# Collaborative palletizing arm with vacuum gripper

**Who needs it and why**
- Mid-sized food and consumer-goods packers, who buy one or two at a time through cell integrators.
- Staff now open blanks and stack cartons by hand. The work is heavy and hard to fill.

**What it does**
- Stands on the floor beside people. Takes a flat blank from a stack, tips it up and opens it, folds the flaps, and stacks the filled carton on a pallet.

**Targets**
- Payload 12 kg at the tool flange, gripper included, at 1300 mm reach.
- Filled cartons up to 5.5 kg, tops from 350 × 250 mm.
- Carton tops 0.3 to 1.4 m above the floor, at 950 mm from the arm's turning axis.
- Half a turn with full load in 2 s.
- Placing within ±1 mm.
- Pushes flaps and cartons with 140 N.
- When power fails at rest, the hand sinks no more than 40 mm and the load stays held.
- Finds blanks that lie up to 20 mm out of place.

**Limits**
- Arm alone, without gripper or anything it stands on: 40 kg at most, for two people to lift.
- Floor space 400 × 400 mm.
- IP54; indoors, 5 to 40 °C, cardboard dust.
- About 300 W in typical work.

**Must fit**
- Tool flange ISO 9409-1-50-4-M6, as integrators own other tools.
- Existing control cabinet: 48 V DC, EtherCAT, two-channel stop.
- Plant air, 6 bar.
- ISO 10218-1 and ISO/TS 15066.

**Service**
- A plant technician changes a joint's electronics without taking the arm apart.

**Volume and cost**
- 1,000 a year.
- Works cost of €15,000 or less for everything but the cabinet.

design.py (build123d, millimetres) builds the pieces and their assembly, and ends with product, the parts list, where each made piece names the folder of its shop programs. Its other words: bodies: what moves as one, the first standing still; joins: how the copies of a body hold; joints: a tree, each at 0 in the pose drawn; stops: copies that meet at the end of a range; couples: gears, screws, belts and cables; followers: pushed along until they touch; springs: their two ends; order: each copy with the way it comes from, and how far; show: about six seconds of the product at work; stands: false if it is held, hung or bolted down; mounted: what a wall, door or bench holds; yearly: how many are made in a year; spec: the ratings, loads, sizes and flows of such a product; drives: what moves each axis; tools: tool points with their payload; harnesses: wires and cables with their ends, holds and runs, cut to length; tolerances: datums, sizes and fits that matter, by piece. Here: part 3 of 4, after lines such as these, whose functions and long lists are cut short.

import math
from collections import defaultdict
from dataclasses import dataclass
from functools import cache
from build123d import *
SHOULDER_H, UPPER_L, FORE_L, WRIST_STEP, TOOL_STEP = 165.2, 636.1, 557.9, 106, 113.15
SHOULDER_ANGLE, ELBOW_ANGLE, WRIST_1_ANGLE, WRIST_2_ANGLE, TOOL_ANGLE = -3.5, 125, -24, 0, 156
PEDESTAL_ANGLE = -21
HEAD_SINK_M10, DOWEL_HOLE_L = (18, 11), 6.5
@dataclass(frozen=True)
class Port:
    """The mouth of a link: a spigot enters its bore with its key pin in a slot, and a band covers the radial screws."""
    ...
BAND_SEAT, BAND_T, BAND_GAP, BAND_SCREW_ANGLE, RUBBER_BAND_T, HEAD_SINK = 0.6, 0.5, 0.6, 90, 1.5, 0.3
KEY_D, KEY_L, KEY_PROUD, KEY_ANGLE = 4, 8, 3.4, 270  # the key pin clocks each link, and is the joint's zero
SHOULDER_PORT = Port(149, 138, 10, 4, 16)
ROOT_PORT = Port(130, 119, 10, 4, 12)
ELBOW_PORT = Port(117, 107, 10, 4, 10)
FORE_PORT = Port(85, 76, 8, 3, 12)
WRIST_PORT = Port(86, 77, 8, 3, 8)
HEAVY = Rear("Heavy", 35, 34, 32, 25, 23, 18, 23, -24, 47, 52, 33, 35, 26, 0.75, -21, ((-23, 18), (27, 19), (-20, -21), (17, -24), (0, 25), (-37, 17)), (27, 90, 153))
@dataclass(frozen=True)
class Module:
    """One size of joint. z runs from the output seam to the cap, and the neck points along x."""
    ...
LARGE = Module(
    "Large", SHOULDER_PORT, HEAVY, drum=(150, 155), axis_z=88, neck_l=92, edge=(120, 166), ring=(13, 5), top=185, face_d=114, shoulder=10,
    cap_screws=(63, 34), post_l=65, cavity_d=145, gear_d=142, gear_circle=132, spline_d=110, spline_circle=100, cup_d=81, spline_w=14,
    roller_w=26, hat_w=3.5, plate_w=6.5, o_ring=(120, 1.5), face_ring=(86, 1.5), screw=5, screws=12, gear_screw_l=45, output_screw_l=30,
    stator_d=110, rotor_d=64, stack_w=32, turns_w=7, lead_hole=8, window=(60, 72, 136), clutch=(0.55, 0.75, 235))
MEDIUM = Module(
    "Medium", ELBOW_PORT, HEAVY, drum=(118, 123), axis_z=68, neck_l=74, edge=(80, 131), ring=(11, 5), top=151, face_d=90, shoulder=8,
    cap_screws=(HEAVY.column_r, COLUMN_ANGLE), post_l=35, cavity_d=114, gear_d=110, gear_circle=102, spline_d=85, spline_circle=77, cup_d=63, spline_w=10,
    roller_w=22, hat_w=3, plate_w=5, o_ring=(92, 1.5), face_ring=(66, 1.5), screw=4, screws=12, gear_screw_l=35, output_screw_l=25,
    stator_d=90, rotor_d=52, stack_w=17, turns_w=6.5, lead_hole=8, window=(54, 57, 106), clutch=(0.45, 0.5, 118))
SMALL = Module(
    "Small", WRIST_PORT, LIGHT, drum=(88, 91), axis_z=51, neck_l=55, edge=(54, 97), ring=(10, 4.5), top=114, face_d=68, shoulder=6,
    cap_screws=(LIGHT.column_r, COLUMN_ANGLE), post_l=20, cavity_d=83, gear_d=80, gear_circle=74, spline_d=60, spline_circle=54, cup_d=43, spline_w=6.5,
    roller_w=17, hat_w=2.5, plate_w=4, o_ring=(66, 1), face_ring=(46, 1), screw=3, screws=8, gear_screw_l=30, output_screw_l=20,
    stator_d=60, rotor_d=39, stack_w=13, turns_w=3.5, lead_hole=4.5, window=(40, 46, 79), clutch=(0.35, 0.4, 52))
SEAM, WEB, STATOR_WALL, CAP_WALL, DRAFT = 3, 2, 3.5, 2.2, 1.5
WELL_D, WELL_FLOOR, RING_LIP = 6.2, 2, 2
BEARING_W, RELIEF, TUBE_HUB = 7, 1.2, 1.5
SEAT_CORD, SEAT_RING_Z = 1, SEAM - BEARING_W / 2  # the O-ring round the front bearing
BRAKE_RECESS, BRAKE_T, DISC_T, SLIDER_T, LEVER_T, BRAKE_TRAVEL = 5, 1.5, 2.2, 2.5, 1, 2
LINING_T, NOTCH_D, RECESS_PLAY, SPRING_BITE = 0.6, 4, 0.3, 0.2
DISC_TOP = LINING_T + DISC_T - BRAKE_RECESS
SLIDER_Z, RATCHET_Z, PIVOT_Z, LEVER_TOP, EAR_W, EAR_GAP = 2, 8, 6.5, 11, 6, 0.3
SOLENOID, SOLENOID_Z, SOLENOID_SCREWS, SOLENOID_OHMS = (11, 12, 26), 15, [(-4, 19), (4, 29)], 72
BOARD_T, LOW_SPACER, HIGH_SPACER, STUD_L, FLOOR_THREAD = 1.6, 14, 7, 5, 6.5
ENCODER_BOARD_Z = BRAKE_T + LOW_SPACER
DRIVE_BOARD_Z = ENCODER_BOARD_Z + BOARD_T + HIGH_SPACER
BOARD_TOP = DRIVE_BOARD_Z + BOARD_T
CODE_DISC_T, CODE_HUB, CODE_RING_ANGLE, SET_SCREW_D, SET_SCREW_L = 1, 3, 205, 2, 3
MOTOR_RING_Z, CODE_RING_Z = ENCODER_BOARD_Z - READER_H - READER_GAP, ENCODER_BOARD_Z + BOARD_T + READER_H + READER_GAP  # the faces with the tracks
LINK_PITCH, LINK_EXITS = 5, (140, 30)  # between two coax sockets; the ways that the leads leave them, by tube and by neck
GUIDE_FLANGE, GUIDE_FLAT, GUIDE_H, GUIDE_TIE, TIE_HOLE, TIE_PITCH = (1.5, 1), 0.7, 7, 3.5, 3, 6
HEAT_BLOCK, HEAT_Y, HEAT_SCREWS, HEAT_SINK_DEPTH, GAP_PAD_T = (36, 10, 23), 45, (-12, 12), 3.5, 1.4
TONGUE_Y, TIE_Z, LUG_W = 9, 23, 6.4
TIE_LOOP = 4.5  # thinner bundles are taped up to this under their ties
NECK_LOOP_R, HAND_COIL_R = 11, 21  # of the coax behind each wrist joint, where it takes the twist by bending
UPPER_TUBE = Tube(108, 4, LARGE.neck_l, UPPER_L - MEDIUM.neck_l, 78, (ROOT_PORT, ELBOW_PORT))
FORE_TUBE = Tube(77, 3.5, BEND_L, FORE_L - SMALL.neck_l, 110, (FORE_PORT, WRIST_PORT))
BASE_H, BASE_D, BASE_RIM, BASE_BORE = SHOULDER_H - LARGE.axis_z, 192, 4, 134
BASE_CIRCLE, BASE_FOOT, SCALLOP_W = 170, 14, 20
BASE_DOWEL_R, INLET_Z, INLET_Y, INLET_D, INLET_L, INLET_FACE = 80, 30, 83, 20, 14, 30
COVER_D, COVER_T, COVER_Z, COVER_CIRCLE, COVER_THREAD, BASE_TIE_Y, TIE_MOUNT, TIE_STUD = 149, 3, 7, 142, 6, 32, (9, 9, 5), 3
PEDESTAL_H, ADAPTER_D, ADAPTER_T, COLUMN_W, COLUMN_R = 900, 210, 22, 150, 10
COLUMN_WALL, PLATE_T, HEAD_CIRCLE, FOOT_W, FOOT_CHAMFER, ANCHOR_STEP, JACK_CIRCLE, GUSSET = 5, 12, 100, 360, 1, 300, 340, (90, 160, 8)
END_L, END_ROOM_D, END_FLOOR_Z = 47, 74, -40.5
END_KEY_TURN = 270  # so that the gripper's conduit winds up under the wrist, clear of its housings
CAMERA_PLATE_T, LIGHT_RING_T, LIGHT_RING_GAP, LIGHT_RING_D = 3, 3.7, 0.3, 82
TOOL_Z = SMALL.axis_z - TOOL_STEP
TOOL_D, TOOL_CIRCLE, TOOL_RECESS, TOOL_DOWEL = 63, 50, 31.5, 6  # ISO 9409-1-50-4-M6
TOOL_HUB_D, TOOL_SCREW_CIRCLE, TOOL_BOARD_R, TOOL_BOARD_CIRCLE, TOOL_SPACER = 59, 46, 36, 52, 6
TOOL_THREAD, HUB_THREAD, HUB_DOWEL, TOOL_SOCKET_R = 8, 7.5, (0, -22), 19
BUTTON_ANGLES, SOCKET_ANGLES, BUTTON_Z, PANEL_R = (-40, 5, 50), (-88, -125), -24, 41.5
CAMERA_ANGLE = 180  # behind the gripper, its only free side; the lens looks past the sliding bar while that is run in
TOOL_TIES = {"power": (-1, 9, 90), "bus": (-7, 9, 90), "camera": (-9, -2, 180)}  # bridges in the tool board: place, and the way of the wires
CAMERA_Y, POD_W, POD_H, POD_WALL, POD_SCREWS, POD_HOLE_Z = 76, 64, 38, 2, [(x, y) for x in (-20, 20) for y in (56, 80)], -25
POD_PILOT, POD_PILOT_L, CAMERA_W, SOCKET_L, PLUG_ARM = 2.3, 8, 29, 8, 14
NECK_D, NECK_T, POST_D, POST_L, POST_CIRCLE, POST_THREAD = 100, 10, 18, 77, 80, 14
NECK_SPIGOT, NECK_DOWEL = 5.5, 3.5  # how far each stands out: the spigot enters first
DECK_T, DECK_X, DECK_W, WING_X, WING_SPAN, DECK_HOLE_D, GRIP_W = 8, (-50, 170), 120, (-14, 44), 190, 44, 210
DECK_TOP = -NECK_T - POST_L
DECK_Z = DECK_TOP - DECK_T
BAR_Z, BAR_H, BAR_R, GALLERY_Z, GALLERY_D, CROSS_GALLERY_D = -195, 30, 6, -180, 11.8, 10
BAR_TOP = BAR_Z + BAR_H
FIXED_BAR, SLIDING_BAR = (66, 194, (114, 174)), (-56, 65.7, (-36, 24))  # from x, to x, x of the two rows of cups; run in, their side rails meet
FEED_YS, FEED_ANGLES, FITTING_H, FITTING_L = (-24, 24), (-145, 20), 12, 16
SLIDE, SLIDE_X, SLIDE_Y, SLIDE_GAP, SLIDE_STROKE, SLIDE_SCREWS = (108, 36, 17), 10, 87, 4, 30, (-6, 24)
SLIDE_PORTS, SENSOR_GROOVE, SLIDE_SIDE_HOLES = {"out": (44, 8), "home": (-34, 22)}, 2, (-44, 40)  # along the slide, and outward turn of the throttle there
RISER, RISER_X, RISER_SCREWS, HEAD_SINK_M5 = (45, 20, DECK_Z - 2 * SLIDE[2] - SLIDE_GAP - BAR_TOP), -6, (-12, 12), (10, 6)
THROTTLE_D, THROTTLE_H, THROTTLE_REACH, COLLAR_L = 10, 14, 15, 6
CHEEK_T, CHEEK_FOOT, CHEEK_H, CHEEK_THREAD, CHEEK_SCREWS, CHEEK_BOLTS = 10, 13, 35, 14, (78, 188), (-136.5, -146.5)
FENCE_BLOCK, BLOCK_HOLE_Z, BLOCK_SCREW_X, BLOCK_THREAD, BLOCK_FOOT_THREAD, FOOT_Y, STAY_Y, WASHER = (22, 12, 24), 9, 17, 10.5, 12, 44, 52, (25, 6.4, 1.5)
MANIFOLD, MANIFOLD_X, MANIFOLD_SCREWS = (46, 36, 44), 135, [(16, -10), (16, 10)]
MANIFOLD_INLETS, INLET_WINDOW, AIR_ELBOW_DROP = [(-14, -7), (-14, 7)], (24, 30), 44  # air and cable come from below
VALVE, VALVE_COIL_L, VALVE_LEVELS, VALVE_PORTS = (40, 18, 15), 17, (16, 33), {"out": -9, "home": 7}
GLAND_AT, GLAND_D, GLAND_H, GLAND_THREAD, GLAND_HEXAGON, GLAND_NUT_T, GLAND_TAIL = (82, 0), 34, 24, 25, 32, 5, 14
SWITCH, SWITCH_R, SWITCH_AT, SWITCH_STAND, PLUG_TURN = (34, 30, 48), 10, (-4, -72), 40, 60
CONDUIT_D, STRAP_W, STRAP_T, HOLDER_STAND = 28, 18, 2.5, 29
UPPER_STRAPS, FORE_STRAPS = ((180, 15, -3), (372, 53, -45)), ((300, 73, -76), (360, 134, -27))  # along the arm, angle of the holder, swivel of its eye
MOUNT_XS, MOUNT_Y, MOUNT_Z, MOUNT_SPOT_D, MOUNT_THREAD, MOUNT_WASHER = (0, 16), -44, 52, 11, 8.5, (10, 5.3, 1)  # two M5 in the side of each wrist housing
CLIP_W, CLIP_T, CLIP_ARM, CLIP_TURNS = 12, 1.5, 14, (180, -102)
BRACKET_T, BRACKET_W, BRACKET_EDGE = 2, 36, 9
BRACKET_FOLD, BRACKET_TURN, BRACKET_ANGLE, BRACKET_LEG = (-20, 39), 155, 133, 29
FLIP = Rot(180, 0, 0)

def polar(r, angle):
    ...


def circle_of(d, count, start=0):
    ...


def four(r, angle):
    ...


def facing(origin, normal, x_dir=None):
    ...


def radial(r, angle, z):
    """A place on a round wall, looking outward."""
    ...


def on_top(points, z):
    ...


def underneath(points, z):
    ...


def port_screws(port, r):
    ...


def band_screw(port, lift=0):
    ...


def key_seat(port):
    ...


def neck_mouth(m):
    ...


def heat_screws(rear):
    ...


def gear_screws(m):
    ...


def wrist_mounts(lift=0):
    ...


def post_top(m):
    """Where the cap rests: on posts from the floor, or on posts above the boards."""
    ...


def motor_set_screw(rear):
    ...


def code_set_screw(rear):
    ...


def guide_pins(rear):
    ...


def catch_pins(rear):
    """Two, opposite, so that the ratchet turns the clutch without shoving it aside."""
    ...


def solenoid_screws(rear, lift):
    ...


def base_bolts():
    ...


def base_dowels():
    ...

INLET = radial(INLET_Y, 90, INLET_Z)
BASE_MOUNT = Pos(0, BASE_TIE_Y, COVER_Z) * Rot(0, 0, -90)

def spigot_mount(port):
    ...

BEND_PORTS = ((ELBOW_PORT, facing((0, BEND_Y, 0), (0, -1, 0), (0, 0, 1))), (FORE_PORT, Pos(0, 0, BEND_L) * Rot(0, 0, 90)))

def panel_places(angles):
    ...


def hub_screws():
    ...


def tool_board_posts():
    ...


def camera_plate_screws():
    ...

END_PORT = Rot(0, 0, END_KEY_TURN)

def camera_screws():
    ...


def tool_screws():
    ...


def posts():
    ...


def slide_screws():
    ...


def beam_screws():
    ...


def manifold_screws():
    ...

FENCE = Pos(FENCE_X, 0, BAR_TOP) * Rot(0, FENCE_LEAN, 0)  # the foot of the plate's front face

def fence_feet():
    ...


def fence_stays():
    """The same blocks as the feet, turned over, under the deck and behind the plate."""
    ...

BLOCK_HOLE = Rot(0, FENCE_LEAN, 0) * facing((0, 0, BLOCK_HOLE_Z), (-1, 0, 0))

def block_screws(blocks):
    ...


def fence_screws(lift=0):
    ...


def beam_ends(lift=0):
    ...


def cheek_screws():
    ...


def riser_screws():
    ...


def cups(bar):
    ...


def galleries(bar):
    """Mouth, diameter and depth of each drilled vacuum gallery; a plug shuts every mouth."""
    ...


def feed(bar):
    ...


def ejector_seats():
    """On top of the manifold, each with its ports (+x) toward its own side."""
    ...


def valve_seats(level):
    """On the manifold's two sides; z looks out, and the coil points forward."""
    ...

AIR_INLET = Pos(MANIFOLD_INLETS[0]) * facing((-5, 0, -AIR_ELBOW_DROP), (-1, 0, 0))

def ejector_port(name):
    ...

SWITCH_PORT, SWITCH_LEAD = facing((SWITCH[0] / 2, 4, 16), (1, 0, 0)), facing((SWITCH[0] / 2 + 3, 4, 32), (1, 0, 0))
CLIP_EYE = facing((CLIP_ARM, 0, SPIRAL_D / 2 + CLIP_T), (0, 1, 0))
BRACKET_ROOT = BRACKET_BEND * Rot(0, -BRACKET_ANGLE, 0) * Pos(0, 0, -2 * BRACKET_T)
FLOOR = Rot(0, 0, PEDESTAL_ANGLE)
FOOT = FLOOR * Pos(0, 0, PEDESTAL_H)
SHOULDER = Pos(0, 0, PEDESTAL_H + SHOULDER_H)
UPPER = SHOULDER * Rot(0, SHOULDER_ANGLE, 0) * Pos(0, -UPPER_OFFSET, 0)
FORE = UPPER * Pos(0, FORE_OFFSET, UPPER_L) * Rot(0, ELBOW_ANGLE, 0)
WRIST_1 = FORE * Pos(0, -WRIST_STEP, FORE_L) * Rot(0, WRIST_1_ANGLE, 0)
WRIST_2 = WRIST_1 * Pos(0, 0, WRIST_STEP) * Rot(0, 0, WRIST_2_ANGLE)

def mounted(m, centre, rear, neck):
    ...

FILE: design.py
J1 = mounted(LARGE, SHOULDER, (0, 0, 1), (0, -1, 0))
J2 = mounted(LARGE, UPPER, (0, -1, 0), (0, 0, 1))
J3 = mounted(MEDIUM, UPPER * Pos(0, 0, UPPER_L), (0, -1, 0), (0, 0, -1))
J4 = mounted(SMALL, FORE * Pos(0, 0, FORE_L), (0, 1, 0), (0, 0, -1))
J5 = mounted(SMALL, WRIST_1, (0, 0, -1), (0, 1, 0))
J6 = mounted(SMALL, WRIST_2, (-1, 0, 0), (0, 0, -1))
END = J6 * Rot(0, 0, TOOL_ANGLE)
POD = END * Rot(0, 0, CAMERA_ANGLE - 90)
GRIP = END * Pos(0, 0, TOOL_Z)


@dataclass
class ArmJoint:
    name: str
    module: Module
    neck: Port
    at: Location  # of the housing
    housing_body: str
    output: Location  # the port that the output flange sits in
    output_body: str
    limit: float
    angle: float  # as drawn, about the module's z; at 0 the arm stands upright with its flange facing away from the forearm
    speed: float
    copies: dict = None  # those that its wires end on

    # 1 where the flange carries the next link, -1 where the housing does
    sense = property(lambda j: 1 if LINKS.index(j.housing_body) < LINKS.index(j.output_body) else -1)


ARM = [
    ArmJoint("base", LARGE, SHOULDER_PORT, J1, "shoulder", FOOT * Pos(0, 0, BASE_H), "pedestal", 270, -PEDESTAL_ANGLE, 120),
    ArmJoint("shoulder", LARGE, ROOT_PORT, J2, "upper arm", J1 * neck_mouth(LARGE), "shoulder", 180, -SHOULDER_ANGLE, 120),
    ArmJoint("elbow", MEDIUM, ELBOW_PORT, J3, "upper arm", FORE * BEND_PORTS[0][1], "forearm", 166, -ELBOW_ANGLE, 120),  # its drive reaches 180, where a strike could bend the brake's rims
    ArmJoint("wrist 1", SMALL, WRIST_PORT, J4, "forearm", J5 * neck_mouth(SMALL), "inner wrist", 180, WRIST_1_ANGLE, 180),
    ArmJoint("wrist 2", SMALL, WRIST_PORT, J5, "inner wrist", J6 * neck_mouth(SMALL), "outer wrist", 180, -90 - WRIST_2_ANGLE, 180),
    ArmJoint("wrist 3", SMALL, WRIST_PORT, J6, "outer wrist", END * END_PORT, "hand", 270, TOOL_ANGLE - 90 - END_KEY_TURN, 180),
]
LINKS = ["pedestal", "shoulder", "upper arm", "forearm", "inner wrist", "outer wrist", "hand"]

# The gripper counts against the 12 kg, which leaves 6.6 kg for the carton. With the cups down at 1300 mm they ask 278 N m of the shoulder and 120 of the elbow.
# Rated is the gear's limit for the mean load, or what the motor gives through a gear of 75 per cent if that is less; peak is the gear's limit for starts and stops.
# Gear size and ratio, rated and peak N m, motor watts; grams of flexspline, circular spline, wave generator, outer and inner roller ring, stator, rotor
CATALOGUE = {
    LARGE: (32, 120, 281, 459, 800, (230, 440, 330, 850, 1050, 1620, 405)),  # high-torque type
    MEDIUM: (25, 120, 135, 217, 570, (125, 185, 120, 440, 520, 675, 140)),  # high-torque type
    SMALL: (17, 100, 36, 54, 150, (55, 65, 40, 195, 185, 175, 78)),
}
FUSE_AMPS = {"elbow": 10, "wrist 3": 2}  # on the drive boards where the supply goes on in thinner wire

places, pieces, bodies = defaultdict(list), {}, {link: [] for link in LINKS}
joins, joints, couples, followers, stops, springs, drives, order = [], [], [], [], [], [], [], []


def spot(frame, x=0, y=0, z=0):
    return list((frame * Pos(x, y, z)).position)


def way(frame, x=0, y=0, z=1):
    return list(((frame * Pos(x, y, z)).position - frame.position).normalized())


def put(piece, body, *where):
    """Places copies of a piece on a body, and gives their names."""
    names = [f"{piece}-{len(places[piece]) + k + 1}" for k in range(len(where))]
    places[piece] += where
    bodies.setdefault(body, []).extend(names)
    return names


def step(copies, frame, z=1, travel=60):
    return {"put": copies, "from": way(frame, z=z), "travel": travel}


def fit(steps, piece, body, frame, where=(Pos(),), z=1, travel=60):
    """Places copies, and fits them in one step along the frame's z."""
    names = put(piece, body, *(frame * place for place in where))
    steps.append(step(names, frame, z, travel))
    return names


def fit_each(steps, piece, body, frame, where, travel=20):
    """Places copies that each go in along their own axis."""
    return [fit(steps, piece, body, frame * place, travel=travel)[0] for place in where]


def fit_group(steps, name, inner, frame, z=1, travel=60):
    steps += [{"group": name, "steps": inner}, step(["@" + name], frame, z, travel)]


def join(how, first, *others):
    joins.extend([first, other, how] for other in others)


def fit_key(steps, carrier, body, port, mouth):
    join("press", carrier, *fit(steps, "Key pin", body, mouth * key_seat(port) * Pos(0, 0, KEY_PROUD - KEY_L), travel=10))


def close_port(port, frame, body, name):
    """The radial screws of a port, and the band over them; gives the last copy."""
    fit_each(order, f"Port screw M{port.screw}", body, frame, port_screws(port, port.seat_r - HEAD_SINK))
    if "bright" in name:
        order.append({"put": put(name, body, frame), "in_place": "opened"})
        fit_each(order, "Band screw", body, frame, [band_screw(port, BAND_T)])
    else:
        order.append({"put": put(name, body, frame * FLIP), "in_place": "opened"})
    return order[-1]["put"][0]


def build_gear(joint, rotor):
    """Gear unit, motor shaft, rear bearing, bearing plate and rotor, built aside."""
    m, at, body, steps = joint.module, joint.at, joint.housing_body, []
    rollers = put(f"{m.name} roller outer ring", body, at) + put(f"{m.name} roller inner ring", joint.output_body, joint.output)
    hat, spline, cam = put(f"{m.name} flexspline", body, at) + put(f"{m.name} circular spline", joint.output_body, joint.output) + put(f"{m.name} wave generator", rotor, at)
    steps.append({"put": [*rollers, hat, spline, cam]})
    shaft, = fit(steps, f"{m.name} motor shaft", rotor, at)
    seat = at * Pos(0, 0, m.bearing_z)
    inner, outer = put(f"{m.rear.name} bearing inner ring", rotor, seat) + put(f"{m.rear.name} bearing outer ring", body, seat)
    steps.append(step([inner, outer], at, travel=100))
    fit(steps, f"{m.name} O-ring", body, at * Pos(0, 0, m.plate_z + m.groove[2] / 2), travel=100)
    join("glue", outer, *fit(steps, f"{m.name} bearing plate", body, at, travel=100))  # retaining compound
    sleeve, = fit(steps, f"{m.name} rotor sleeve", rotor, at * Pos(0, 0, m.sleeve_z), travel=100)
    magnets, = fit(steps, f"{m.name} rotor", rotor, at, travel=100)
    join("press", shaft, cam, inner)  # ground seats
    join("glue", shaft, sleeve, magnets)
    return steps, shaft, magnets, [cam, spline if joint.sense > 0 else hat]

def build_brake(joint, steps, housing):
    """Slip clutch, sprung catch plate, lever and solenoid, built aside."""
    # At a friction of 0.3 to 0.45 the large joint slips at 475 to 710 N m, the medium at 240 to 355 and the small at 63 to 94, which is tried on each module.
    # The full load at full reach asks 282, 124 and 22 N m of them; the gears bear 892, 395 and 108 for a moment.
    # The four springs push 1.6 N set and 3.1 N released. 48 V for 0.1 s pull the plunger in with 4 N; then a quarter duty holds it, on 2 W.
    rear, body, floor = joint.module.rear, joint.housing_body, joint.at * Pos(0, 0, joint.module.floor_z)
    clutch, catch, fork, push = (f"{joint.name} brake {part}" for part in ("clutch", "catch", "lever", "plunger"))
    brake, catcher, presser = [], [], []
    join("glue", housing, *fit(steps, f"{rear.name} lining", body, floor * Pos(0, 0, -BRAKE_RECESS), travel=90))
    disc, = fit(brake, f"{rear.name} friction disc", clutch, floor * Pos(0, 0, DISC_TOP - DISC_T))
    ring, = fit(presser, f"{rear.name} pressure ring", body, floor * Pos(0, 0, DISC_TOP + LINING_T))
    lining, = fit(presser, f"{rear.name} lining", body, floor * Pos(0, 0, DISC_TOP), z=-1)
    join("glue", ring, lining)
    fit_group(brake, f"{joint.name} pressure ring", presser, floor)
    fit(brake, f"{joint.module.name} disc spring", body, floor * Pos(0, 0, DISC_TOP + LINING_T + rear.pressure_t))
    plate, = fit(brake, f"{rear.name} preload plate", body, floor)
    coils = fit(brake, "Brake spring", clutch, floor, on_top(guide_pins(rear), DISC_TOP))
    slider, = fit(catcher, f"{rear.name} sliding plate", catch, floor * Pos(0, 0, SLIDER_Z))
    join("press", slider, *fit(catcher, "Catch pin", catch, floor, on_top(catch_pins(rear), SLIDER_Z + SLIDER_T)))
    fit_group(brake, catch, catcher, floor)
    guides = fit(brake, "Guide pin", clutch, floor, on_top(guide_pins(rear), DISC_TOP))
    join("press", disc, *guides)
    lever, = fit(brake, f"{rear.name} brake lever", fork, floor)
    pivots = [facing((side * (rear.fork_x - LEVER_T - 0.6), rear.pivot_y, PIVOT_Z), (side, 0, 0)) for side in (1, -1)]
    join("press", plate, *fit_each(brake, "Pivot pin", body, floor, pivots))
    stand = floor * Pos(rear.solenoid_x, 0, 0)
    solenoid, plunger = put("Solenoid", body, stand) + put("Plunger", push, stand)
    brake.append(step([solenoid, plunger], floor))
    fit_each(brake, "Solenoid screw", body, floor, solenoid_screws(rear, BRAKE_T))
    fit_group(steps, f"{joint.name} brake", brake, floor, travel=90)
    fit_each(steps, "Board screw", body, floor, on_top(rear.clamps, BRAKE_T), 90)

    swing = math.degrees(math.asin(BRAKE_TRAVEL / -rear.pivot_y))
    joints.append({"name": push, "type": "slide", "on": body, "moves": push, "at": spot(stand, z=SOLENOID_Z), "axis": way(floor), "range": [0, BRAKE_TRAVEL]})
    joints.append({"name": fork, "type": "hinge", "on": body, "moves": fork, "at": spot(floor, 0, rear.pivot_y, PIVOT_Z), "axis": way(floor, 1, 0, 0), "range": [0, swing]})
    joints.append({"name": clutch, "type": "hinge", "on": body, "moves": clutch, "at": spot(floor, z=DISC_TOP), "axis": way(floor), "holds_by": [lining, disc]})
    joints.append({"name": catch, "type": "slide", "on": clutch, "moves": catch, "at": spot(floor, z=SLIDER_Z), "axis": way(floor), "range": [0, BRAKE_TRAVEL]})
    followers.append({"joint": fork, "between": [lever, plunger], "toward": 1})
    followers.append({"joint": catch, "between": [slider, lever], "toward": 1})
    stops.append({"joint": push, "at": 0, "between": [plunger, solenoid]})
    drives.append({"joint": push, "by": [solenoid, plunger], "rated": 4, "peak": 4, "speed": 100})
    springs.extend({"copy": coil, "from": [clutch, spot(floor, x, y, DISC_TOP)], "to": [catch, spot(floor, x, y, SLIDER_Z)]} for coil, (x, y) in zip(coils, guide_pins(rear)))
    return solenoid, plate


def build_joint(joint, housing_name):
    """One module, built aside and pushed onto the arm."""
    m, rear, at, body, steps = joint.module, joint.module.rear, joint.at, joint.housing_body, []
    out, out_body, rotor, floor = joint.output, joint.output_body, f"{joint.name} rotor", joint.at * Pos(0, 0, joint.module.floor_z)
    housing, = fit(steps, housing_name, body, at)
    stator, = fit(steps, f"{m.name} stator", body, at, z=-1, travel=100)
    join("glue", housing, stator)
    gear, shaft, magnets, mesh = build_gear(joint, rotor)
    fit_group(steps, f"{joint.name} gear", gear, at, -1, 130)
    fit(steps, f"{m.name} gear screw", body, at, underneath(gear_screws(m), m.roller_z + 1), -1, 80)
    inner, outer = put(f"{rear.name} bearing inner ring", rotor, at * Pos(0, 0, SEAM - BEARING_W)) + put(f"{rear.name} bearing outer ring", out_body, out * Pos(0, 0, SEAM - BEARING_W))
    steps.append(step([inner, outer], at, -1))
    join("press", shaft, inner)
    output = []
    flange, tube = fit(output, f"{m.name} output flange", out_body, out) + fit(output, f"{m.name} inner tube", out_body, out)  # bonded in a centring jig
    join("glue", flange, tube, *fit(output, f"{m.name} wiper", out_body, out, z=-1))
    fit_key(output, flange, out_body, m.port, out)
    fit(output, f"{rear.name} seat O-ring", out_body, out * Pos(0, 0, SEAT_RING_Z))
    fit(output, f"{m.name} face O-ring", out_body, out * Pos(0, 0, SEAM - m.face_groove[2] / 2))
    fit_group(steps, f"{joint.name} output", output, at, -1, 160)
    fit(steps, f"{m.name} output screw", out_body, out, underneath(circle_of(m.spline_circle, m.screws), m.output_head_z), -1)

    solenoid, tongues = build_brake(joint, steps, housing)
    fit(steps, "Low spacer", body, floor, on_top(rear.columns, BRAKE_T), travel=90)
    fit(steps, f"{rear.name} ratchet", rotor, floor * Pos(0, 0, RATCHET_Z), travel=90)
    fit(steps, f"{rear.name} ring shim", rotor, floor * Pos(0, 0, RATCHET_Z + BRAKE_T), travel=90)
    motor_ring, output_ring = floor * Pos(0, 0, MOTOR_RING_Z) * FLIP, floor * Pos(0, 0, CODE_RING_Z) * Rot(0, 0, CODE_RING_ANGLE)
    fit(steps, f"{rear.name} motor encoder ring", rotor, motor_ring, z=-1, travel=90)
    fit_each(steps, "Set screw", rotor, motor_ring, [motor_set_screw(rear)], 7)
    if rear is HEAVY:
        block, = fit(steps, "Heat block", body, floor, travel=90)  # on heat paste
        fit(steps, "Heat block screw", body, floor, on_top(heat_screws(rear), HEAT_BLOCK[2] - HEAT_SINK_DEPTH), travel=90)
        join("glue", block, *fit(steps, "Gap pad", body, floor * Pos(0, HEAT_Y, HEAT_BLOCK[2])))  # by its tacky face
    encoder, = fit(steps, f"{rear.name} encoder board", body, floor * Pos(0, 0, ENCODER_BOARD_Z), travel=90)
    fit(steps, f"{rear.name} output encoder ring", out_body, output_ring)
    fit_each(steps, "Set screw", out_body, output_ring, [code_set_screw(rear)], 7)
    fit(steps, "High spacer", body, floor, on_top(rear.columns, ENCODER_BOARD_Z + BOARD_T), travel=90)
    guide, = fit(steps, f"{rear.name} wire guide", body, floor)
    board, = fit(steps, f"{joint.name.capitalize() if joint.name in FUSE_AMPS else rear.name} drive board", body, floor * Pos(0, 0, DRIVE_BOARD_Z))
    if m is LARGE:
        fit(steps, "Board screw", body, floor, on_top(rear.columns, BOARD_TOP))
    fit(steps, f"{m.name} cap post", body, at, on_top(four(*m.cap_screws), post_top(m) - m.post_l), travel=90)

    # The flexspline stands still in the housing and the circular spline is the output, so the motor turns ratio + 1 times
    _, ratio, rated, peak, *_ = CATALOGUE[m]
    parent, child = (body, out_body)[::joint.sense]
    joints.append({"name": joint.name, "type": "hinge", "on": parent, "moves": child, "at": spot(at, z=m.axis_z), "axis": way(at),
                   "range": [-joint.limit - joint.angle, joint.limit - joint.angle]})
    joints.append({"name": rotor, "type": "hinge", "on": body, "moves": rotor, "at": spot(at, z=m.bearing_z), "axis": way(at)})
    couples.append({"follows": rotor, "drive": joint.name, "ratio": joint.sense * (ratio + 1), "between": mesh, "unit": True})
    drives.append({"joint": joint.name, "by": [stator, magnets], "rated": rated, "peak": peak, "speed": joint.speed, "brake": True})
    if joint.sense < 0:
        fit_group(order, f"{joint.name} module", steps, at, 1, 40)
    else:
        fit_group(order, f"{joint.name} module", steps, at * neck_mouth(m), -1, 40)
    joint.copies = {"stator": stator, "solenoid": solenoid, "tongues": tongues, "encoder": encoder, "guide": guide, "board": board}


def build_tube(tube, name, body, link):
    """Gives its two tie mounts, each with its place."""
    steps, mounts = [], []
    shell, = fit(steps, f"{name} tube", body, link)
    for port, mouth in zip(tube.ports, tube.mouths):
        fit_key(steps, shell, body, port, link * mouth)
        place = link * mouth * spigot_mount(port)
        mounts.append((*fit(steps, "Tie mount", body, place, travel=10), place))
    fit_group(order, body + " tube", steps, link)
    return mounts


def build_pedestal():
    body, head = "pedestal", FOOT * Pos(0, 0, -ADAPTER_T)
    foot, column = fit(order, "Foot plate", body, FLOOR) + fit(order, "Column", body, FLOOR * Pos(0, 0, PLATE_T))
    gussets = fit(order, "Gusset", body, FLOOR, [Rot(0, 0, 90 * k) * Pos(COLUMN_W / 2, GUSSET[2] / 2, PLATE_T) * Rot(90, 0, 0) for k in range(4)], travel=PEDESTAL_H)
    join("weld", column, foot, *gussets, *fit(order, "Column head", body, head * Pos(0, 0, -PLATE_T)))  # MAG
    join("weld", foot, *gussets)
    adapter, = fit(order, "Adapter", body, head)
    fit(order, "Adapter screw", body, FOOT, on_top(circle_of(HEAD_CIRCLE, 4, 45), -HEAD_SINK_M10[1]))
    join("press", adapter, *fit(order, "Dowel", body, FOOT, on_top(base_dowels(), -6)))
    base, cover = [], []
    fit(base, "Base", body, FOOT)
    fit_each(base, "Inlet", body, FOOT, [INLET])
    fit(cover, "Base cover", body, FOOT * Pos(0, 0, COVER_Z - COVER_T))
    fit(cover, "Tie mount", body, FOOT * BASE_MOUNT)
    fit_group(base, "base cover", cover, FOOT, -1)
    fit(base, "Cap screw", body, FOOT, underneath(circle_of(COVER_CIRCLE, 4, 22.5), COVER_Z - COVER_T), -1)
    fit_group(order, "base", base, FOOT)
    fit(order, "Base bolt", body, FOOT, on_top(base_bolts(), BASE_FOOT), travel=110)


def build_end_module():
    body, steps, pod, nose = "hand", [], [], []
    deck = POD * Pos(0, 0, -END_L)
    shell, = fit(steps, "End body", body, END)
    plate, = fit(pod, "Camera plate", body, deck * Pos(0, 0, -CAMERA_PLATE_T))
    fit(pod, "Camera", body, deck * Pos(0, CAMERA_Y, 0))
    fit(pod, "Cap screw", body, deck, underneath(camera_screws(), -CAMERA_PLATE_T), -1)
    fit(pod, "Camera pod", body, deck)
    fit(pod, "Pod screw", body, deck, underneath(POD_SCREWS, -CAMERA_PLATE_T), -1)
    fit_group(steps, "camera", pod, END, -1)
    fit(steps, "Port screw M3", body, deck, underneath(camera_plate_screws(), HEAD_SINK - CAMERA_PLATE_T), -1)
    join("press", shell, *fit(steps, "Cable bush", body, END * radial(END_ROOM_D / 2, CAMERA_ANGLE, POD_HOLE_Z), z=-1, travel=15))
    join("glue", plate, *fit(steps, "Light ring", body, deck * Pos(0, 0, -CAMERA_PLATE_T - LIGHT_RING_T), z=-1))  # clear silicone, which seals the light holes
    join("press", *fit(nose, "Tool flange", body, END), *fit(nose, "Dowel", body, END * Pos(*HUB_DOWEL, 1 - END_L - 6)))
    fit_group(steps, "tool flange", nose, END, -1)
    fit(steps, "Flange screw", body, END, on_top(hub_screws(), END_FLOOR_Z))
    fit(steps, "Tool board spacer", body, END, on_top(tool_board_posts(), END_FLOOR_Z))
    fit(steps, "Tool board", body, END * Pos(0, 0, END_FLOOR_Z + TOOL_SPACER))
    fit(steps, "Board screw", body, END, on_top(tool_board_posts(), END_FLOOR_Z + TOOL_SPACER + BOARD_T))
    fit_each(steps, "Button", body, END, panel_places(BUTTON_ANGLES))
    fit_each(steps, "Tool socket", body, END, panel_places(SOCKET_ANGLES))
    fit_group(order, "end module", steps, END, -1, 40)


def build_cup_bar(bar, name, body):
    steps = []
    fit(steps, name, body, GRIP)
    fit_each(steps, "Gallery plug", body, GRIP, [mouth for mouth, *_ in galleries(bar)])
    fit(steps, "Elbow fitting", body, GRIP * feed(bar))
    return steps


SWITCH_PLACE = GRIP * Pos(*SWITCH_AT, DECK_TOP + SWITCH_STAND) * Rot(0, 0, 15)
PLUG_PLACE = END * panel_places(SOCKET_ANGLES)[0] * Rot(0, 0, PLUG_TURN)
MANIFOLD_PLACE, GLAND_PLACE = GRIP * Pos(MANIFOLD_X, 0, DECK_TOP), GRIP * Pos(*GLAND_AT, DECK_TOP)
SLIDE_LINES = [(k, side, stroke) for k, side in ((1, -1), (2, 1)) for stroke in SLIDE_PORTS]


def throttle_place(side, stroke):
    x, turn = SLIDE_PORTS[stroke]
    return GRIP * Pos(SLIDE_X + x, side * SLIDE_Y, DECK_Z) * Rot(0, 0, side * turn)


def build_gripper():
    body, neck, frame, fence, deck = "hand", [], [], [], GRIP * Pos(0, 0, DECK_Z)
    plate, = fit(neck, "Neck plate", body, GRIP)
    join("press", plate, *fit(neck, "Dowel", body, GRIP * Pos(TOOL_CIRCLE / 2, 0, NECK_DOWEL - 12)))
    fit(neck, "Neck post", body, GRIP, on_top(posts(), DECK_TOP), -1)
    fit(neck, "Screw M6x20", body, GRIP, on_top(posts(), 0))
    fit_group(order, "gripper neck", neck, GRIP, -1)
    fit(order, "Screw M6x16", body, GRIP, underneath(tool_screws(), -NECK_T), -1, 110)

    fit(frame, "Deck", body, deck)
    fit(frame, "Cross beam", body, GRIP, z=-1)
    fit(frame, "Screw M6x20", body, GRIP, on_top(beam_screws(), DECK_TOP))
    fit(frame, "Conduit gland", body, GLAND_PLACE)
    fit(frame, "Gland nut", body, GLAND_PLACE * Pos(0, 0, -DECK_T - GLAND_NUT_T), z=-1)
    valves = [put(name, body, *(MANIFOLD_PLACE * seat for seat in valve_seats(level))) for level, name in enumerate(("Slide valve", "Ejector valve"))]
    frame.append(step(sum(valves, put("Valve manifold", body, MANIFOLD_PLACE)), GRIP))
    fit(frame, "Screw M5x16", body, deck, underneath(manifold_screws(), 0), -1)
    fit(frame, "Ejector", body, MANIFOLD_PLACE, ejector_seats())
    for y in (-SLIDE_Y, SLIDE_Y):
        frame.append(step(put("Slide body", body, deck * Pos(SLIDE_X, y)) + put("Slide table", "sliding bar", deck * Pos(SLIDE_X, y)), GRIP, -1))
    fit(frame, "Screw M5x16", body, GRIP, on_top(slide_screws(), DECK_TOP))
    frame.append(step(put("Throttle", body, *(throttle_place(side, stroke) for _, side, stroke in SLIDE_LINES)), GRIP))
    fit(frame, "Switch stand", body, GRIP * Pos(*SWITCH_AT, DECK_TOP))
    fit(frame, "Vacuum switch", body, SWITCH_PLACE)
    fit_group(order, "gripper frame", frame, GRIP, -1, 150)
    fit(order, "Screw M6x20", body, deck, underneath(posts(), 0), -1)

    fixed = build_cup_bar(FIXED_BAR, "Fixed cup bar", body)
    fit(fixed, "Cheek", body, GRIP, [Pos(0, side * (GRIP_W - CHEEK_T) / 2) for side in (-1, 1)])
    fit(fixed, "Screw M5x25", body, GRIP, on_top(cheek_screws(), BAR_TOP + CHEEK_FOOT))
    fit_group(order, "fixed cups", fixed, GRIP, -1)
    fit_each(order, "Screw M5x20", body, GRIP, beam_ends(CHEEK_T), 30)
    fit(order, "Riser", "sliding bar", GRIP, on_top([(RISER_X, -SLIDE_Y), (RISER_X, SLIDE_Y)], BAR_TOP), -1)
    fit_group(order, "sliding cups", build_cup_bar(SLIDING_BAR, "Sliding cup bar", "sliding bar"), GRIP, -1)
    fit(order, "Screw M5x65", "sliding bar", GRIP, underneath(riser_screws(), BAR_Z + HEAD_SINK_M5[1]), -1, 80)

    fit(fence, "Fence", body, GRIP * FENCE)
    for blocks in (fence_feet(), fence_stays()):
        fence.append(step(put("Fence block", body, *(GRIP * block for block in blocks)), GRIP * blocks[0] * BLOCK_HOLE, -1, 30))
    fit_each(fence, "Fence washer", body, GRIP, fence_screws()[2:])
    fit_each(fence, "Fence screw", body, GRIP, fence_screws(WASHER[2])[2:])
    fit_each(fence, "Fence foot screw", body, GRIP, fence_screws()[:2])
    fit_group(order, "fence", fence, GRIP * Rot(0, 90, 0))
    fit(order, "Screw M5x16", body, GRIP, on_top(block_screws(fence_stays()), DECK_TOP))
    fit(order, "Screw M5x40", body, GRIP, underneath(block_screws(fence_feet()), BAR_Z), -1)
    for bar, carrier in ((FIXED_BAR, body), (SLIDING_BAR, "sliding bar")):
        fit(order, "Suction cup", carrier, GRIP, on_top(cups(bar), BAR_Z), -1)
    join("press", "Tool socket-1", *fit(order, "Tool plug", body, PLUG_PLACE, travel=8))  # pushed in, and held by its M8 coupling nut


def build_holders(name, tube, link, straps):
    """Gives each eye as a hold for the conduit."""
    body, holds = name.lower(), []
    for z, angle, swivel in straps:
        place = link * Rot(0, 0, angle) * Pos(0, 0, z - STRAP_W / 2)
        centre = place * Pos(tube.d / 2 + HOLDER_STAND, 0, STRAP_W / 2) * Rot(swivel, 0, 0)
        saddle, eye, strap = put(f"{name} saddle", body, place) + put("Conduit eye", body, centre) + put(f"{name} strap", body, place)
        order.extend([{"put": [saddle, eye], "from": way(place, 1, 0, 0), "travel": 10}, {"put": [strap], "in_place": "wound"}])
        join("tie", strap, saddle, f"{name} tube-1")  # drawn tight and closed by hook and loop
        holds.append({"by": eye, "at": spot(centre), "along": way(centre)})
    return holds


def gland_hold(gland, place):
    return {"by": gland, "at": spot(place, z=GLAND_H - 9), "along": way(place)}


def build_wrist_holders():
    """A hold on each link of the wrist, so that no loop follows more than one joint"""
    holds, bracket, foot = [], [], J6 * wrist_mounts(MOUNT_WASHER[2])[0]
    seat = foot * BRACKET_ROOT * Pos(BRACKET_LEG, 0) * FLIP
    fit(order, "Mount washer", "inner wrist", J5 * wrist_mounts()[0], travel=20)
    fit_each(order, "Mount washer", "outer wrist", J6, wrist_mounts())
    fit(bracket, "Conduit bracket", "outer wrist", foot)
    gland, = fit(bracket, "Conduit gland", "outer wrist", seat, travel=20)
    nut = put("Gland nut", "outer wrist", seat * Pos(0, 0, -BRACKET_T - GLAND_NUT_T) * Rot(0, 0, 30))
    past_tail = BRACKET_T - GLAND_TAIL - 0.5  # it comes sideways into the fold, and then onto the thread
    bracket.append({"put": nut, "path": [list((seat * Pos(x, 0, past_tail)).position - seat.position) for x in (0, 80)]})
    fit_group(order, "conduit bracket", bracket, foot, travel=20)
    fit(order, "Bracket screw", "outer wrist", J6 * wrist_mounts(MOUNT_WASHER[2] + BRACKET_T)[1], travel=20)
    for body, screw, place, turn in zip(("inner wrist", "outer wrist"), ("Bracket screw", "Clip screw"), (J5 * wrist_mounts(MOUNT_WASHER[2])[0], foot * Pos(0, 0, BRACKET_T)), CLIP_TURNS):
        clip, = fit(order, "Cable clip", body, place * Rot(0, 0, turn), travel=20)
        fit(order, screw, body, place * Pos(0, 0, CLIP_T), travel=20)
        eye = place * Rot(0, 0, turn) * CLIP_EYE
        holds.append({"by": clip, "at": spot(eye), "along": way(eye)})
    return holds + [gland_hold(gland, seat), gland_hold("Conduit gland-1", GLAND_PLACE)]


build_pedestal()
build_joint(ARM[0], "Base joint housing")
leg_steps = [close_port(SHOULDER_PORT, ARM[0].output, "pedestal", "Large bright band")]  # after each, one leg of the wiring is plugged in under the open caps
build_joint(ARM[1], "Shoulder housing")
leg_steps.append(close_port(SHOULDER_PORT, ARM[1].output, "shoulder", "Large bright band"))
upper_mounts = build_tube(UPPER_TUBE, "Upper arm", "upper arm", UPPER * Rot(0, 0, -90))
close_port(ROOT_PORT, J2 * neck_mouth(LARGE), "upper arm", "Shoulder rubber band")
build_joint(ARM[2], "Elbow housing")
leg_steps.append(close_port(ELBOW_PORT, J3 * neck_mouth(MEDIUM), "upper arm", "Elbow rubber band"))
order.append(step(put("Elbow bend", "forearm", FORE), J3, -1, 40))
close_port(ELBOW_PORT, ARM[2].output, "forearm", "Medium bright band")
fore_mounts = build_tube(FORE_TUBE, "Forearm", "forearm", FORE * Rot(0, 0, 90))
close_port(FORE_PORT, FORE * BEND_PORTS[1][1], "forearm", "Forearm rubber band")
build_joint(ARM[3], "Wrist housing")
leg_steps.append(close_port(WRIST_PORT, J4 * neck_mouth(SMALL), "forearm", "Wrist rubber band"))
for inner_joint, outer_joint in zip(ARM[3:], ARM[4:]):
    build_joint(outer_joint, "Wrist housing")
    leg_steps.append(close_port(WRIST_PORT, inner_joint.output, inner_joint.output_body, "Small bright band"))
build_end_module()
leg_steps.append(close_port(WRIST_PORT, END * END_PORT, "hand", "Small bright band"))
for joint in ARM:
    size = joint.module
    fit(order, f"{size.name} cap ring", joint.housing_body, joint.at, travel=80)
    fit(order, f"{size.name} cap", joint.housing_body, joint.at, travel=80)
    fit(order, "Cap screw", joint.housing_body, joint.at, on_top(four(*size.cap_screws), post_top(size) + WELL_FLOOR), travel=25)
build_gripper()
conduit_holds = build_holders("Upper arm", UPPER_TUBE, UPPER, UPPER_STRAPS) + build_holders("Forearm", FORE_TUBE, FORE, FORE_STRAPS) + build_wrist_holders()


# ---------------------------------------------------------------- wiring

POWER_LINES, BRAKE_LINES, PHASES, WINDING_LINES = ["+48V", "GND"], ["COIL", "BRAKE"], ["U", "V", "W"], ["WINDING_TEMP", "GND"]
BUS_LINES, RUN_LINES, CAMERA_LINES = ["TXP", "TXN", "RXP", "RXN"], ["RUN1", "RUN2"], ["+24V", "GND"]
ENCODER_LINES = ["+5V", "GND", "BISS_CLOCK", "BISS_DATA"]
VALVE_LINES = {"FIXED_CUPS": "brown", "SLIDING_CUPS": "white", "SLIDE_1": "black", "SLIDE_2": "grey", "VALVES_0V": "blue"}


def bus_nets(port):
    return [f"{port}_{line}" for line in BUS_LINES]


def tool_nets(socket):
    """Pins 1 to 4 of an M8 sensor socket, IEC 61076-2-104."""
    return ["+24V", f"OUT{socket}", "GND", f"IN{socket}"]


def socket(board, number, **more):
    return {"board": board, "ref": f"J{number}", **more}


def leads(copy, place, pitch, by="lead", **more):
    return {"on": copy, "by": by, "at": spot(place), "out": way(place), "row": way(place, 1, 0, 0), "pitch": pitch, **more}


def laid(name, route, **more):
    """One run from end to end; between them the route lists holds, and the points that the fitter leads it by."""
    first, *middle, last = route
    lengths, holds = iter(FREE_LENGTHS.get(name, [0] * 20)), {}
    via = ["a", next(lengths)]
    for item in middle:
        if isinstance(item, dict):
            holds[hold := f"hold {len(holds) + 1}"] = item
            via += [hold, next(lengths)]
        else:
            via.append(item)
    via.append("b")
    return {"name": name, "ends": {"a": first, "b": last}, "holds": holds, "runs": [via], **more}


def covered(harness, *stretches):
    """Parts a run at its holds; each stretch gives its cover, if it has one, and where it ends."""
    via, = harness["runs"]
    runs = []
    for cover, end in stretches:
        part, via = via[:via.index(end) + 1], via[via.index(end):]
        runs.append({"via": part, "cover": cover} if cover else part)
    return harness | {"runs": runs}


def wires(nets, sizes, amps, near=range(1, 8), far=range(1, 8)):
    return [[net, f"a.{a}", f"b.{b}", size, amps] for net, size, a, b in zip(nets, sizes, near, far)]


def harness(name, route, nets, sizes, amps, after):
    return laid(name, route, after=after, wires=wires(nets, sizes, amps))


def cable(kind, d, **more):
    return {"kind": kind, "d": d, "from": "a", "to": "b", **more}


def coloured(size, colours):
    return [f"{size} {colour}" for colour in colours.split()]


@dataclass(frozen=True)
class Lane:
    """Where a bundle lies beside the others."""
    side: int
    plugs: tuple  # on the drive board by tube and by neck, and on the tool board
    shift: float = 0


POWER, BUS, CAMERA_LINK = Lane(1, (1, 2, 1)), Lane(-1, (3, 4, 2)), Lane(-1, (9, 10, 10), 1.8)


def by_tube(joint, lane, d, after, twist=0):
    """From its tie on the wire guide down the inner tube."""
    m = joint.module
    bar = spot(joint.at, lane.shift, lane.side * (m.rear.tube_bore / 2 - 0.1 - max(d, TIE_LOOP) / 2 - 0.7 * lane.shift), m.floor_z + BOARD_TOP + GUIDE_TIE)
    return [{"tie": joint.copies["guide"], "at": bar, "along": way(joint.at), "after": after},
            *(spot(joint.at * Rot(0, 0, turn), lane.shift, lane.side * m.rear.tube_bore / 5, z) for z, turn in ((m.axis_z, twist / 2), (0, twist), (-m.port.depth - 3, twist)))]


def by_neck(joint, lane, d, after):
    """From its tie on a tongue out through the neck's window."""
    m, r = joint.module, max(d, TIE_LOOP) / 2
    return [{"tie": joint.copies["tongues"], "at": spot(joint.at, m.rear.tongue_x + BRAKE_T + r, lane.side * TONGUE_Y + lane.shift, m.floor_z + TIE_Z + 2),
             "along": way(joint.at), "after": after},
            spot(joint.at, m.stator_d / 2 + STATOR_WALL + 2, lane.side * 7 + lane.shift, m.floor_z + 2 + d / 2)]


def tie(mount, place, lane, d, after, turn=1):
    return {"tie": mount, "at": spot(place, 0, turn * lane.side * (d / 2 + 0.2), TIE_MOUNT[2] + d / 2 + 1.4 * lane.shift), "along": way(place, 1, 0, 0), "after": after}


def board_tie(name, d):
    x, y, angle = TOOL_TIES[name]
    return {"tie": "Tool board-1", "at": spot(END, x, y, END_FLOOR_Z + TOOL_SPACER + BOARD_T + d / 2 + 0.2), "along": way(END, *polar(1, angle), 0), "after": "Tool socket-2"}


def inlet(lane, pitch):
    return leads("Inlet-1", FOOT * INLET * Pos(2 * lane.shift, lane.side * 4, -INLET_L) * FLIP, pitch, "solder")


def leg_route(leg, lane, d):
    """Holds and points of one leg, from the base outward, and the step at which its wires are first tied."""
    after, inner, outer = leg_steps[leg], ARM[leg - 1], ARM[leg % len(ARM)]
    if leg == 0:
        loop = [spot(FOOT, lane.side * 4, y, z + lane.shift) for y, z in ((-30, 16), (-48, 34), (-25, 46), (-4, 54))]  # slack for the base's twist
        return [tie("Tie mount-1", FOOT * BASE_MOUNT, lane, d, "@base cover"), *loop, *by_tube(outer, lane, d, after)[::-1]], "Inlet-1"
    if leg == 1:
        return by_neck(inner, lane, d, leg_steps[0]) + by_tube(outer, lane, d, after)[::-1], leg_steps[0]
    if leg in (2, 3):
        root, tip = (upper_mounts, fore_mounts)[leg - 2]
        start = by_neck(inner, lane, d, after) if leg == 2 else [*by_tube(inner, lane, d, after), spot(FORE, lane.side * 4, 5, 15)]
        tongue, window = by_neck(outer, lane, d, after)  # the elbow's stiff supply pair is held by the tube's tie alone
        return [*start, tie(*root, lane, d, tip[0]), tie(*tip, lane, d, tip[0], -1), window, tongue["at"] if (leg, lane) == (2, POWER) else tongue], tip[0]
    if leg in (4, 5):
        tongue, window = by_neck(outer, lane, d, after)
        room = outer.at * neck_mouth(SMALL) * Pos(NECK_LOOP_R + 2, 0, -WRIST_PORT.depth - 7)
        loop = [spot(room, *polar(NECK_LOOP_R, angle)) for angle in range(240, 721, 60)] if lane is CAMERA_LINK else [window]
        return [*by_tube(inner, lane, d, leg_steps[leg - 1], 90 * (leg - 4)), *loop, tongue], leg_steps[leg - 1]
    turns = [(HAND_COIL_R, angle, -15) for angle in range(150, 631, 60)]
    coil = [spot(END, *polar(r, angle), z) for r, angle, z in ((9, 90, -16), *turns, (12, 325, -20))]  # takes the hand's twist
    return [*by_tube(inner, lane, d, after), *coil * (lane is CAMERA_LINK), board_tie({POWER: "power", BUS: "bus", CAMERA_LINK: "camera"}[lane], d)], "Tool socket-2"


def leg_harness(leg, name, lane, d, **contents):
    """A leg is tied into one sub-assembly; its tails are fed into the next ones, and tied and plugged under their open caps."""
    route, first_step = leg_route(leg, lane, d)

    def angled(frame, angle):
        return {"exit": way(frame, *polar(1, angle), 0)} if lane is CAMERA_LINK else {}

    def plug(joint, through_neck, after):
        return socket(joint.copies["board"], lane.plugs[through_neck], keyed="by the lead's reach", after=after, **angled(joint.at, LINK_EXITS[through_neck]))

    a = plug(ARM[leg - 1], leg <= 2, route[0]["after"]) if leg else inlet(lane, 4.2 if lane is POWER else 1)
    b = plug(ARM[leg], leg >= 2, leg_steps[leg]) if leg < len(ARM) else socket("Tool board-1", lane.plugs[2], keyed="by the lead's reach", **angled(END, 0))
    if lane is POWER and leg in (4, 5):
        a["fitted_in_place"] = True  # its housing is wider than the wrist's tube
    whole = laid(name, [a, *route, b], after=first_step, **contents)
    return covered(whole, (None, "hold 2"), ("braid", "hold 3"), (None, "b")) if leg in (2, 3) else whole

def arm_harnesses():
    found = []
    for leg, (name, size, d, amps) in enumerate(LEGS):
        pins = [(2, 1) if xt60 else (1, 2) for xt60 in (leg in (1, 2), leg < 3)]  # plus is pin 2 of an XT60
        plus = "FUSED>+48V" if leg and ARM[leg - 1].name in FUSE_AMPS else "+48V"
        near, far = bus_nets("TUBE" if leg > 2 else "NECK"), bus_nets("TUBE" if leg < 2 else "NECK")
        cores = [[f"{near[k]}>{far[k - 2]}", str(k + 1), str((k + 2) % 4 + 1), colour, 0.02] for k, colour in enumerate(("yellow", "orange", "white", "blue"))]
        run = wires(RUN_LINES, coloured("AWG28 flex", "green grey"), 0.002, (5, 6), (5, 6)) if leg < len(ARM) else []
        found += [leg_harness(leg, f"{name} power", POWER, d, wires=wires([plus, "GND"], coloured(size, "red black"), amps, *pins)),
                  leg_harness(leg, f"{name} bus", BUS, BUS_D, wires=run, cables=[cable(*TWISTED_PAIR, cores=pair) for pair in (cores[:2], cores[2:])]),
                  leg_harness(leg, f"{name} camera link", CAMERA_LINK, COAX[1], cables=[cable(*COAX)])]
    return found


def joint_harnesses(joint):
    m, rear, board, floor = joint.module, joint.module.rear, joint.copies["board"], joint.at * Pos(0, 0, joint.module.floor_z)
    size, pitch, amps = MOTOR_LEADS[m]
    turns = joint.at * Pos(m.lead_x, 0, m.web_z - 1) * Rot(0, 0, 90)
    coil = leads(joint.copies["solenoid"], floor * Pos(rear.solenoid_x, 4.5, SOLENOID_Z + SOLENOID[2]), 2)
    over = [spot(floor, 25, 2, BOARD_TOP + 22), spot(floor, 6, 12, BOARD_TOP + 30)] * (rear is HEAVY)
    found = [harness(f"{joint.name} motor", [leads(joint.copies["stator"], turns, pitch), spot(floor, m.lead_x + 1, 0, BOARD_TOP), *over, socket(board, 5, fitted_in_place=True)],
                     PHASES, coloured(size, "yellow green blue"), amps, board),
             harness(f"{joint.name} brake", [coil, socket(board, 6)], BRAKE_LINES, coloured("AWG26 PTFE", "red blue"), round(48 / SOLENOID_OHMS, 2), board),
             harness(f"{joint.name} encoder", [socket(joint.copies["encoder"], 1), socket(board, 7)], ENCODER_LINES,
                     coloured("AWG28", "red black blue grey"), 0.15, board)]
    if rear is HEAVY:
        route = [leads(joint.copies["stator"], turns * Pos(0, 2.6, 0), 1), spot(floor, rear.tongue_x + 1, -2, BOARD_TOP + 4), socket(board, 8)]
        found.append(harness(f"{joint.name} thermistor", route, WINDING_LINES, coloured("AWG28 PTFE", "white black"), 0.001, board))
    return found


def tool_harnesses():
    board, after, keyed = "Tool board-1", "Tool socket-2", "by the lead's reach"
    camera = lambda x: leads("Camera-1", POD * facing((x, CAMERA_Y - CAMERA_W / 2, POD_HOLE_Z), (0, -1, 0), (0, 0, 1)), 1.25)
    behind = lambda angles: enumerate((END * place * Pos(0, 0, -SOCKET_L) * FLIP for place in panel_places(angles)), 1)
    return [harness("camera supply", [camera(-1), spot(POD, -1, END_ROOM_D / 2, POD_HOLE_Z), socket(board, 3, keyed=keyed, fitted_in_place=True)], CAMERA_LINES,
                    coloured("AWG28", "red black"), 0.13, after),
            laid("camera", [camera(1), spot(POD, 1, END_ROOM_D / 2, POD_HOLE_Z), socket(board, 9, exit=way(END, -1, 0, 0), keyed=keyed)], after=after, cables=[cable(*COAX)]),
            *(harness(f"tool socket {k}", [leads(f"Tool socket-{k}", place, 1.5), socket(board, 3 + k, keyed=keyed, fitted_in_place=True)], tool_nets(k),
                      coloured("AWG26 PTFE", "brown white blue black"), 1.5, after) for k, place in behind(SOCKET_ANGLES)),
            *(harness(f"button {k}", [leads(f"Button-{k}", place, 2), socket(board, 5 + k, keyed=keyed)], [f"BUTTON{k}", "GND"],
                      coloured("AWG28", "white black"), 0.001, after) for k, place in behind(BUTTON_ANGLES))]


def fitting(copy, place, x=0, z=COLLAR_L):
    """A hose's end in a collar at that place, or in an elbow that reaches so far along x."""
    return {"on": copy, "by": "fitting", "at": spot(place, x, 0, z), "out": way(place, 1, 0, 0) if x else way(place)}


def gripper_harnesses():
    def hose(name, d, *route):
        return laid(name, route, cables=[cable("blue PU hose" if name.endswith("out") else "black PU hose", d)])

    def valve(k, stroke):
        return fitting(f"Slide valve-{k}", MANIFOLD_PLACE * valve_seats(0)[k - 1] * Pos(VALVE_PORTS[stroke], 0, VALVE[1]))

    def ejector(k, port):
        return fitting(f"Ejector-{k}", MANIFOLD_PLACE * ejector_seats()[k - 1] * ejector_port(port))

    return [*(hose(f"slide {k} {stroke}", 4, valve(k, stroke), fitting(f"Throttle-{n}", throttle_place(side, stroke), THROTTLE_REACH, THROTTLE_H))
              for n, (k, side, stroke) in enumerate(SLIDE_LINES, 1)),
            hose("fixed cups", 6, ejector(1, "cups"), spot(GRIP, 116, -60, -35), spot(GRIP, 92, -68, -95), spot(GRIP, 80, -56, -138),
                 fitting("Elbow fitting-1", GRIP * feed(FIXED_BAR), FITTING_L, FITTING_H)),
            hose("sliding cups", 6, ejector(2, "cups"), spot(GRIP, 138, 72, -28), spot(GRIP, 118, 92, -90), spot(GRIP, 88, 60, -142),
                 fitting("Elbow fitting-2", GRIP * feed(SLIDING_BAR), FITTING_L, FITTING_H)),
            hose("vacuum sense", 4, ejector(1, "sense"), spot(GRIP, 100, -52, -32), fitting("Vacuum switch-1", SWITCH_PLACE * SWITCH_PORT)),
            laid("vacuum switch", [fitting("Tool socket-1", PLUG_PLACE * Rot(0, 0, 180), PLUG_ARM, PLUG_ARM) | {"by": "M8 4", "drawn": "Tool plug-1"},
                                   leads("Vacuum switch-1", SWITCH_PLACE * SWITCH_LEAD, 1)], cables=[cable("M8 sensor cable", 3.5, amps=0.1)])]


FLOOR_LOOP = [[720, 190, 20], [770, -40, 70], [650, -160, 290], [380, -180, 647], [280, -180, 783], [131, -180, 1088]]
# Behind the arm lies the slack for the whole travel of the elbow and of each wrist joint
ELBOW_LOOP = [[-11, -89, 1474], [-57, -63, 1498], [-105, -31, 1507], [-148, 7, 1496], [-176, 48, 1465], [-177, 83, 1419], [-150, 104, 1372],
              [-103, 107, 1340], [-47, 94, 1328], [6, 72, 1338], [53, 47, 1363], [93, 24, 1399], [131, 9, 1441], [168, 4, 1486]]
WRIST_1_LOOP = [[347, -5, 1556], [396, 15, 1571], [445, 30, 1560], [467, 13, 1517], [441, -25, 1489], [406, -66, 1483], [398, -118, 1473]]
WRIST_2_LOOP = [[492, -136, 1463], [531, -112, 1479], [551, -69, 1492], [541, -23, 1485], [509, -8, 1454], [488, -37, 1423], [498, -82, 1409]]
BRACKET_LOOP = [[577, -108, 1404], [570, -109, 1375]]
WRIST_3_LOOP = [[481, -27, 1353], [450, 22, 1361], [432, 69, 1393], [434, 101, 1443], [458, 107, 1496], [496, 85, 1536], [536, 45, 1553],
                [569, -3, 1546], [593, -51, 1519], [607, -93, 1479], [613, -128, 1431], [612, -155, 1378], [607, -175, 1321], [600, -186, 1263]]


def dress_pack():
    """Compressed air and the valves' cable, from the cell's floor to the gripper: in corrugated conduit, and in spiral wrap behind the wrist."""
    upper_low, upper_high, fore_high, fore_low, inner_clip, outer_clip, wrist_gland, deck_gland = conduit_holds
    valves = MANIFOLD_PLACE * underneath(MANIFOLD_INLETS, 0)[1]
    route = [{"by": "open", "at": [460, 260, CONDUIT_D / 2], "out": [1, 0, 0]}, *FLOOR_LOOP, upper_low, upper_high, *ELBOW_LOOP, fore_high, fore_low,
             *WRIST_1_LOOP, inner_clip, *WRIST_2_LOOP, outer_clip, *BRACKET_LOOP, wrist_gland, *WRIST_3_LOOP, deck_gland, {"on": "Valve manifold-1", "by": "M8 5", "at": spot(valves), "out": way(valves)}]
    cores = [[net, str(pin), str(pin), colour, 0.5 if net == "VALVES_0V" else 0.125] for pin, (net, colour) in enumerate(VALVE_LINES.items(), 1)]
    pack = covered(laid("dress pack", route, cables=[cable("black PU hose", 6, to="air"), cable("5x0.14 robot cable", 4.4, cores=cores)]),
                   ("conduit 21", "hold 4"), ("spiral", "hold 7"), ("conduit 17", "hold 8"), (None, "b"))
    pack["ends"]["air"] = fitting("Valve manifold-1", MANIFOLD_PLACE * AIR_INLET)
    pack["runs"].append(["hold 8", *FREE_LENGTHS["air inlet"], "air"])
    return pack


FREE_LENGTHS = {
    "base power": [42, 365, 58], "shoulder power": [76, 224, 58], "upper arm power": [76, 80, 495, 125], "forearm power": [46, 245, 455, 45, 35],
    "inner wrist power": [30, 150, 35], "outer wrist power": [30, 150, 35], "hand power": [25, 135, 10],
    "base bus": [45, 295, 34], "shoulder bus": [39, 213, 34], "upper arm bus": [39, 75, 495, 60, 39], "forearm bus": [34, 250, 455, 50, 29],
    "inner wrist bus": [27, 144, 29], "outer wrist bus": [27, 141, 29], "hand bus": [29, 136, 11],
    "base camera link": [50, 292, 32], "shoulder camera link": [53, 214, 32], "upper arm camera link": [53, 72, 495, 60, 53], "forearm camera link": [32, 238, 455, 50, 34],
    "inner wrist camera link": [32, 220, 34], "outer wrist camera link": [32, 220, 34], "hand camera link": [32, 360, 16], "camera supply": [50], "camera": [37],
    **{f"{joint.name} {lead}": [length] for joint in ARM for lead, length in
       (("motor", {LARGE: 115, MEDIUM: 105, SMALL: 65}[joint.module]), ("brake", 21), ("encoder", 20), ("thermistor", 72))},
    "slide 1 out": [85], "slide 1 home": [180], "slide 2 out": [85], "slide 2 home": [180],
    "fixed cups": [200], "sliding cups": [255], "vacuum sense": [130], "vacuum switch": [74],
    "dress pack": [2080, 212, 865, 100, 430, 385, 100, 885, 108], "air inlet": [79],
    **{name: [17] for name in ("tool socket 1", "tool socket 2", "button 1", "button 2", "button 3")},
}
MOTOR_LEADS = {LARGE: ("AWG14 PTFE", 2.5, 17), MEDIUM: ("AWG14 PTFE", 2.5, 12), SMALL: ("AWG22 PTFE", 1.2, 3.1)}  # size, pitch, amps at rated torque
# Name, wire, the pair across, and amps: what the drives beyond take at their ratings, or the fuse before them
LEGS = [("base", "AWG14 silicone", 7.4, 25), ("shoulder", "AWG14 silicone", 7.4, 25), ("upper arm", "AWG14 silicone", 7.4, 22), ("forearm", "AWG18 silicone", 4.7, 10),
        ("inner wrist", "AWG18 silicone", 4.7, 7.3), ("outer wrist", "AWG18 silicone", 4.7, 4.1), ("hand", "AWG24 flex", 2.8, 1)]
TWISTED_PAIR, BUS_D, COAX = ("2x0.05 twisted pair torsion cable", 1), 2.4, ("micro coax torsion cable", 0.81)

# Supply: 48 V from the control box, which holds the arm to 1500 W for seconds, fuses it at 25 A, and burns braking energy in its chopper from 52 V.
# It runs from the inlet from drive board to drive board (J1, J2): to the elbow in silicone wire of 29 A and XT60 plugs of 30 A; behind the elbow's
# 10 A fuse in wire of 16 A and VH plugs of 10 A; behind the 2 A fuse of wrist 3 to the tool board. No mains enters the arm; the inlet's shell joins it to the cable's screen.
# Drives: each board's bridge feeds its motor (J5: MR60 of 30 A for peaks of 28, VH in the wrists for 4.7), and a switch that takes only pulses, behind a self-resetting 0.2 A fuse, its brake solenoid (J6).
# It makes 5 V, 0.5 A for the encoder board (J7) and from that 3.3 V for its own logic, and reads the rail's voltage, the bridge's heat and, in the three heavy joints, the winding's (J8).
# A relay on each drive board, which closes without current, shorts the motor's three leads. It hangs on the solenoid's supply, and opens before the bridge starts.
# Angles: the output's nonius ring tells the joint's angle at power-up, and the motor's refines it by the gear's ratio. The encoder board's memory keeps the zero,
# and the turn of base and wrist 3, which is written whenever it changes; without power the brake lets a joint move less than a degree.
# Stop: the button on the hand stick has the control box's safety relay drop the two 24 V RUN lines (J3, J4, beside the EtherCAT pairs), and the drives brake at once.
# 0.8 s later RUN1 cuts the supply of every gate driver and solenoid and RUN2 their signals, each through parts of its own that the controller tries before a start,
# and the springs set the brakes. When the 48 V fail, the braking motors keep the rail up until they are slow, so the pins don't rise at speed then either.
# Hand: the tool board makes 24 V, 1.5 A behind a self-resetting fuse for tool sockets, camera and light ring, and reads the three buttons.
# The camera's signal goes by its own coax, which is plugged on every drive board (J9, J10), so that each module comes off alone.
harnesses = [*arm_harnesses(), *(lead for joint in ARM for lead in joint_harnesses(joint)), *tool_harnesses(), *gripper_harnesses(), dress_pack()]


# ---------------------------------------------------------------- pieces

GREY, LIGHT_GREY, BLUE_GREY, BRIGHT = "#4b4d53 paint", "#b4b6b8 plastic", "#4f6078 paint", "aluminium"
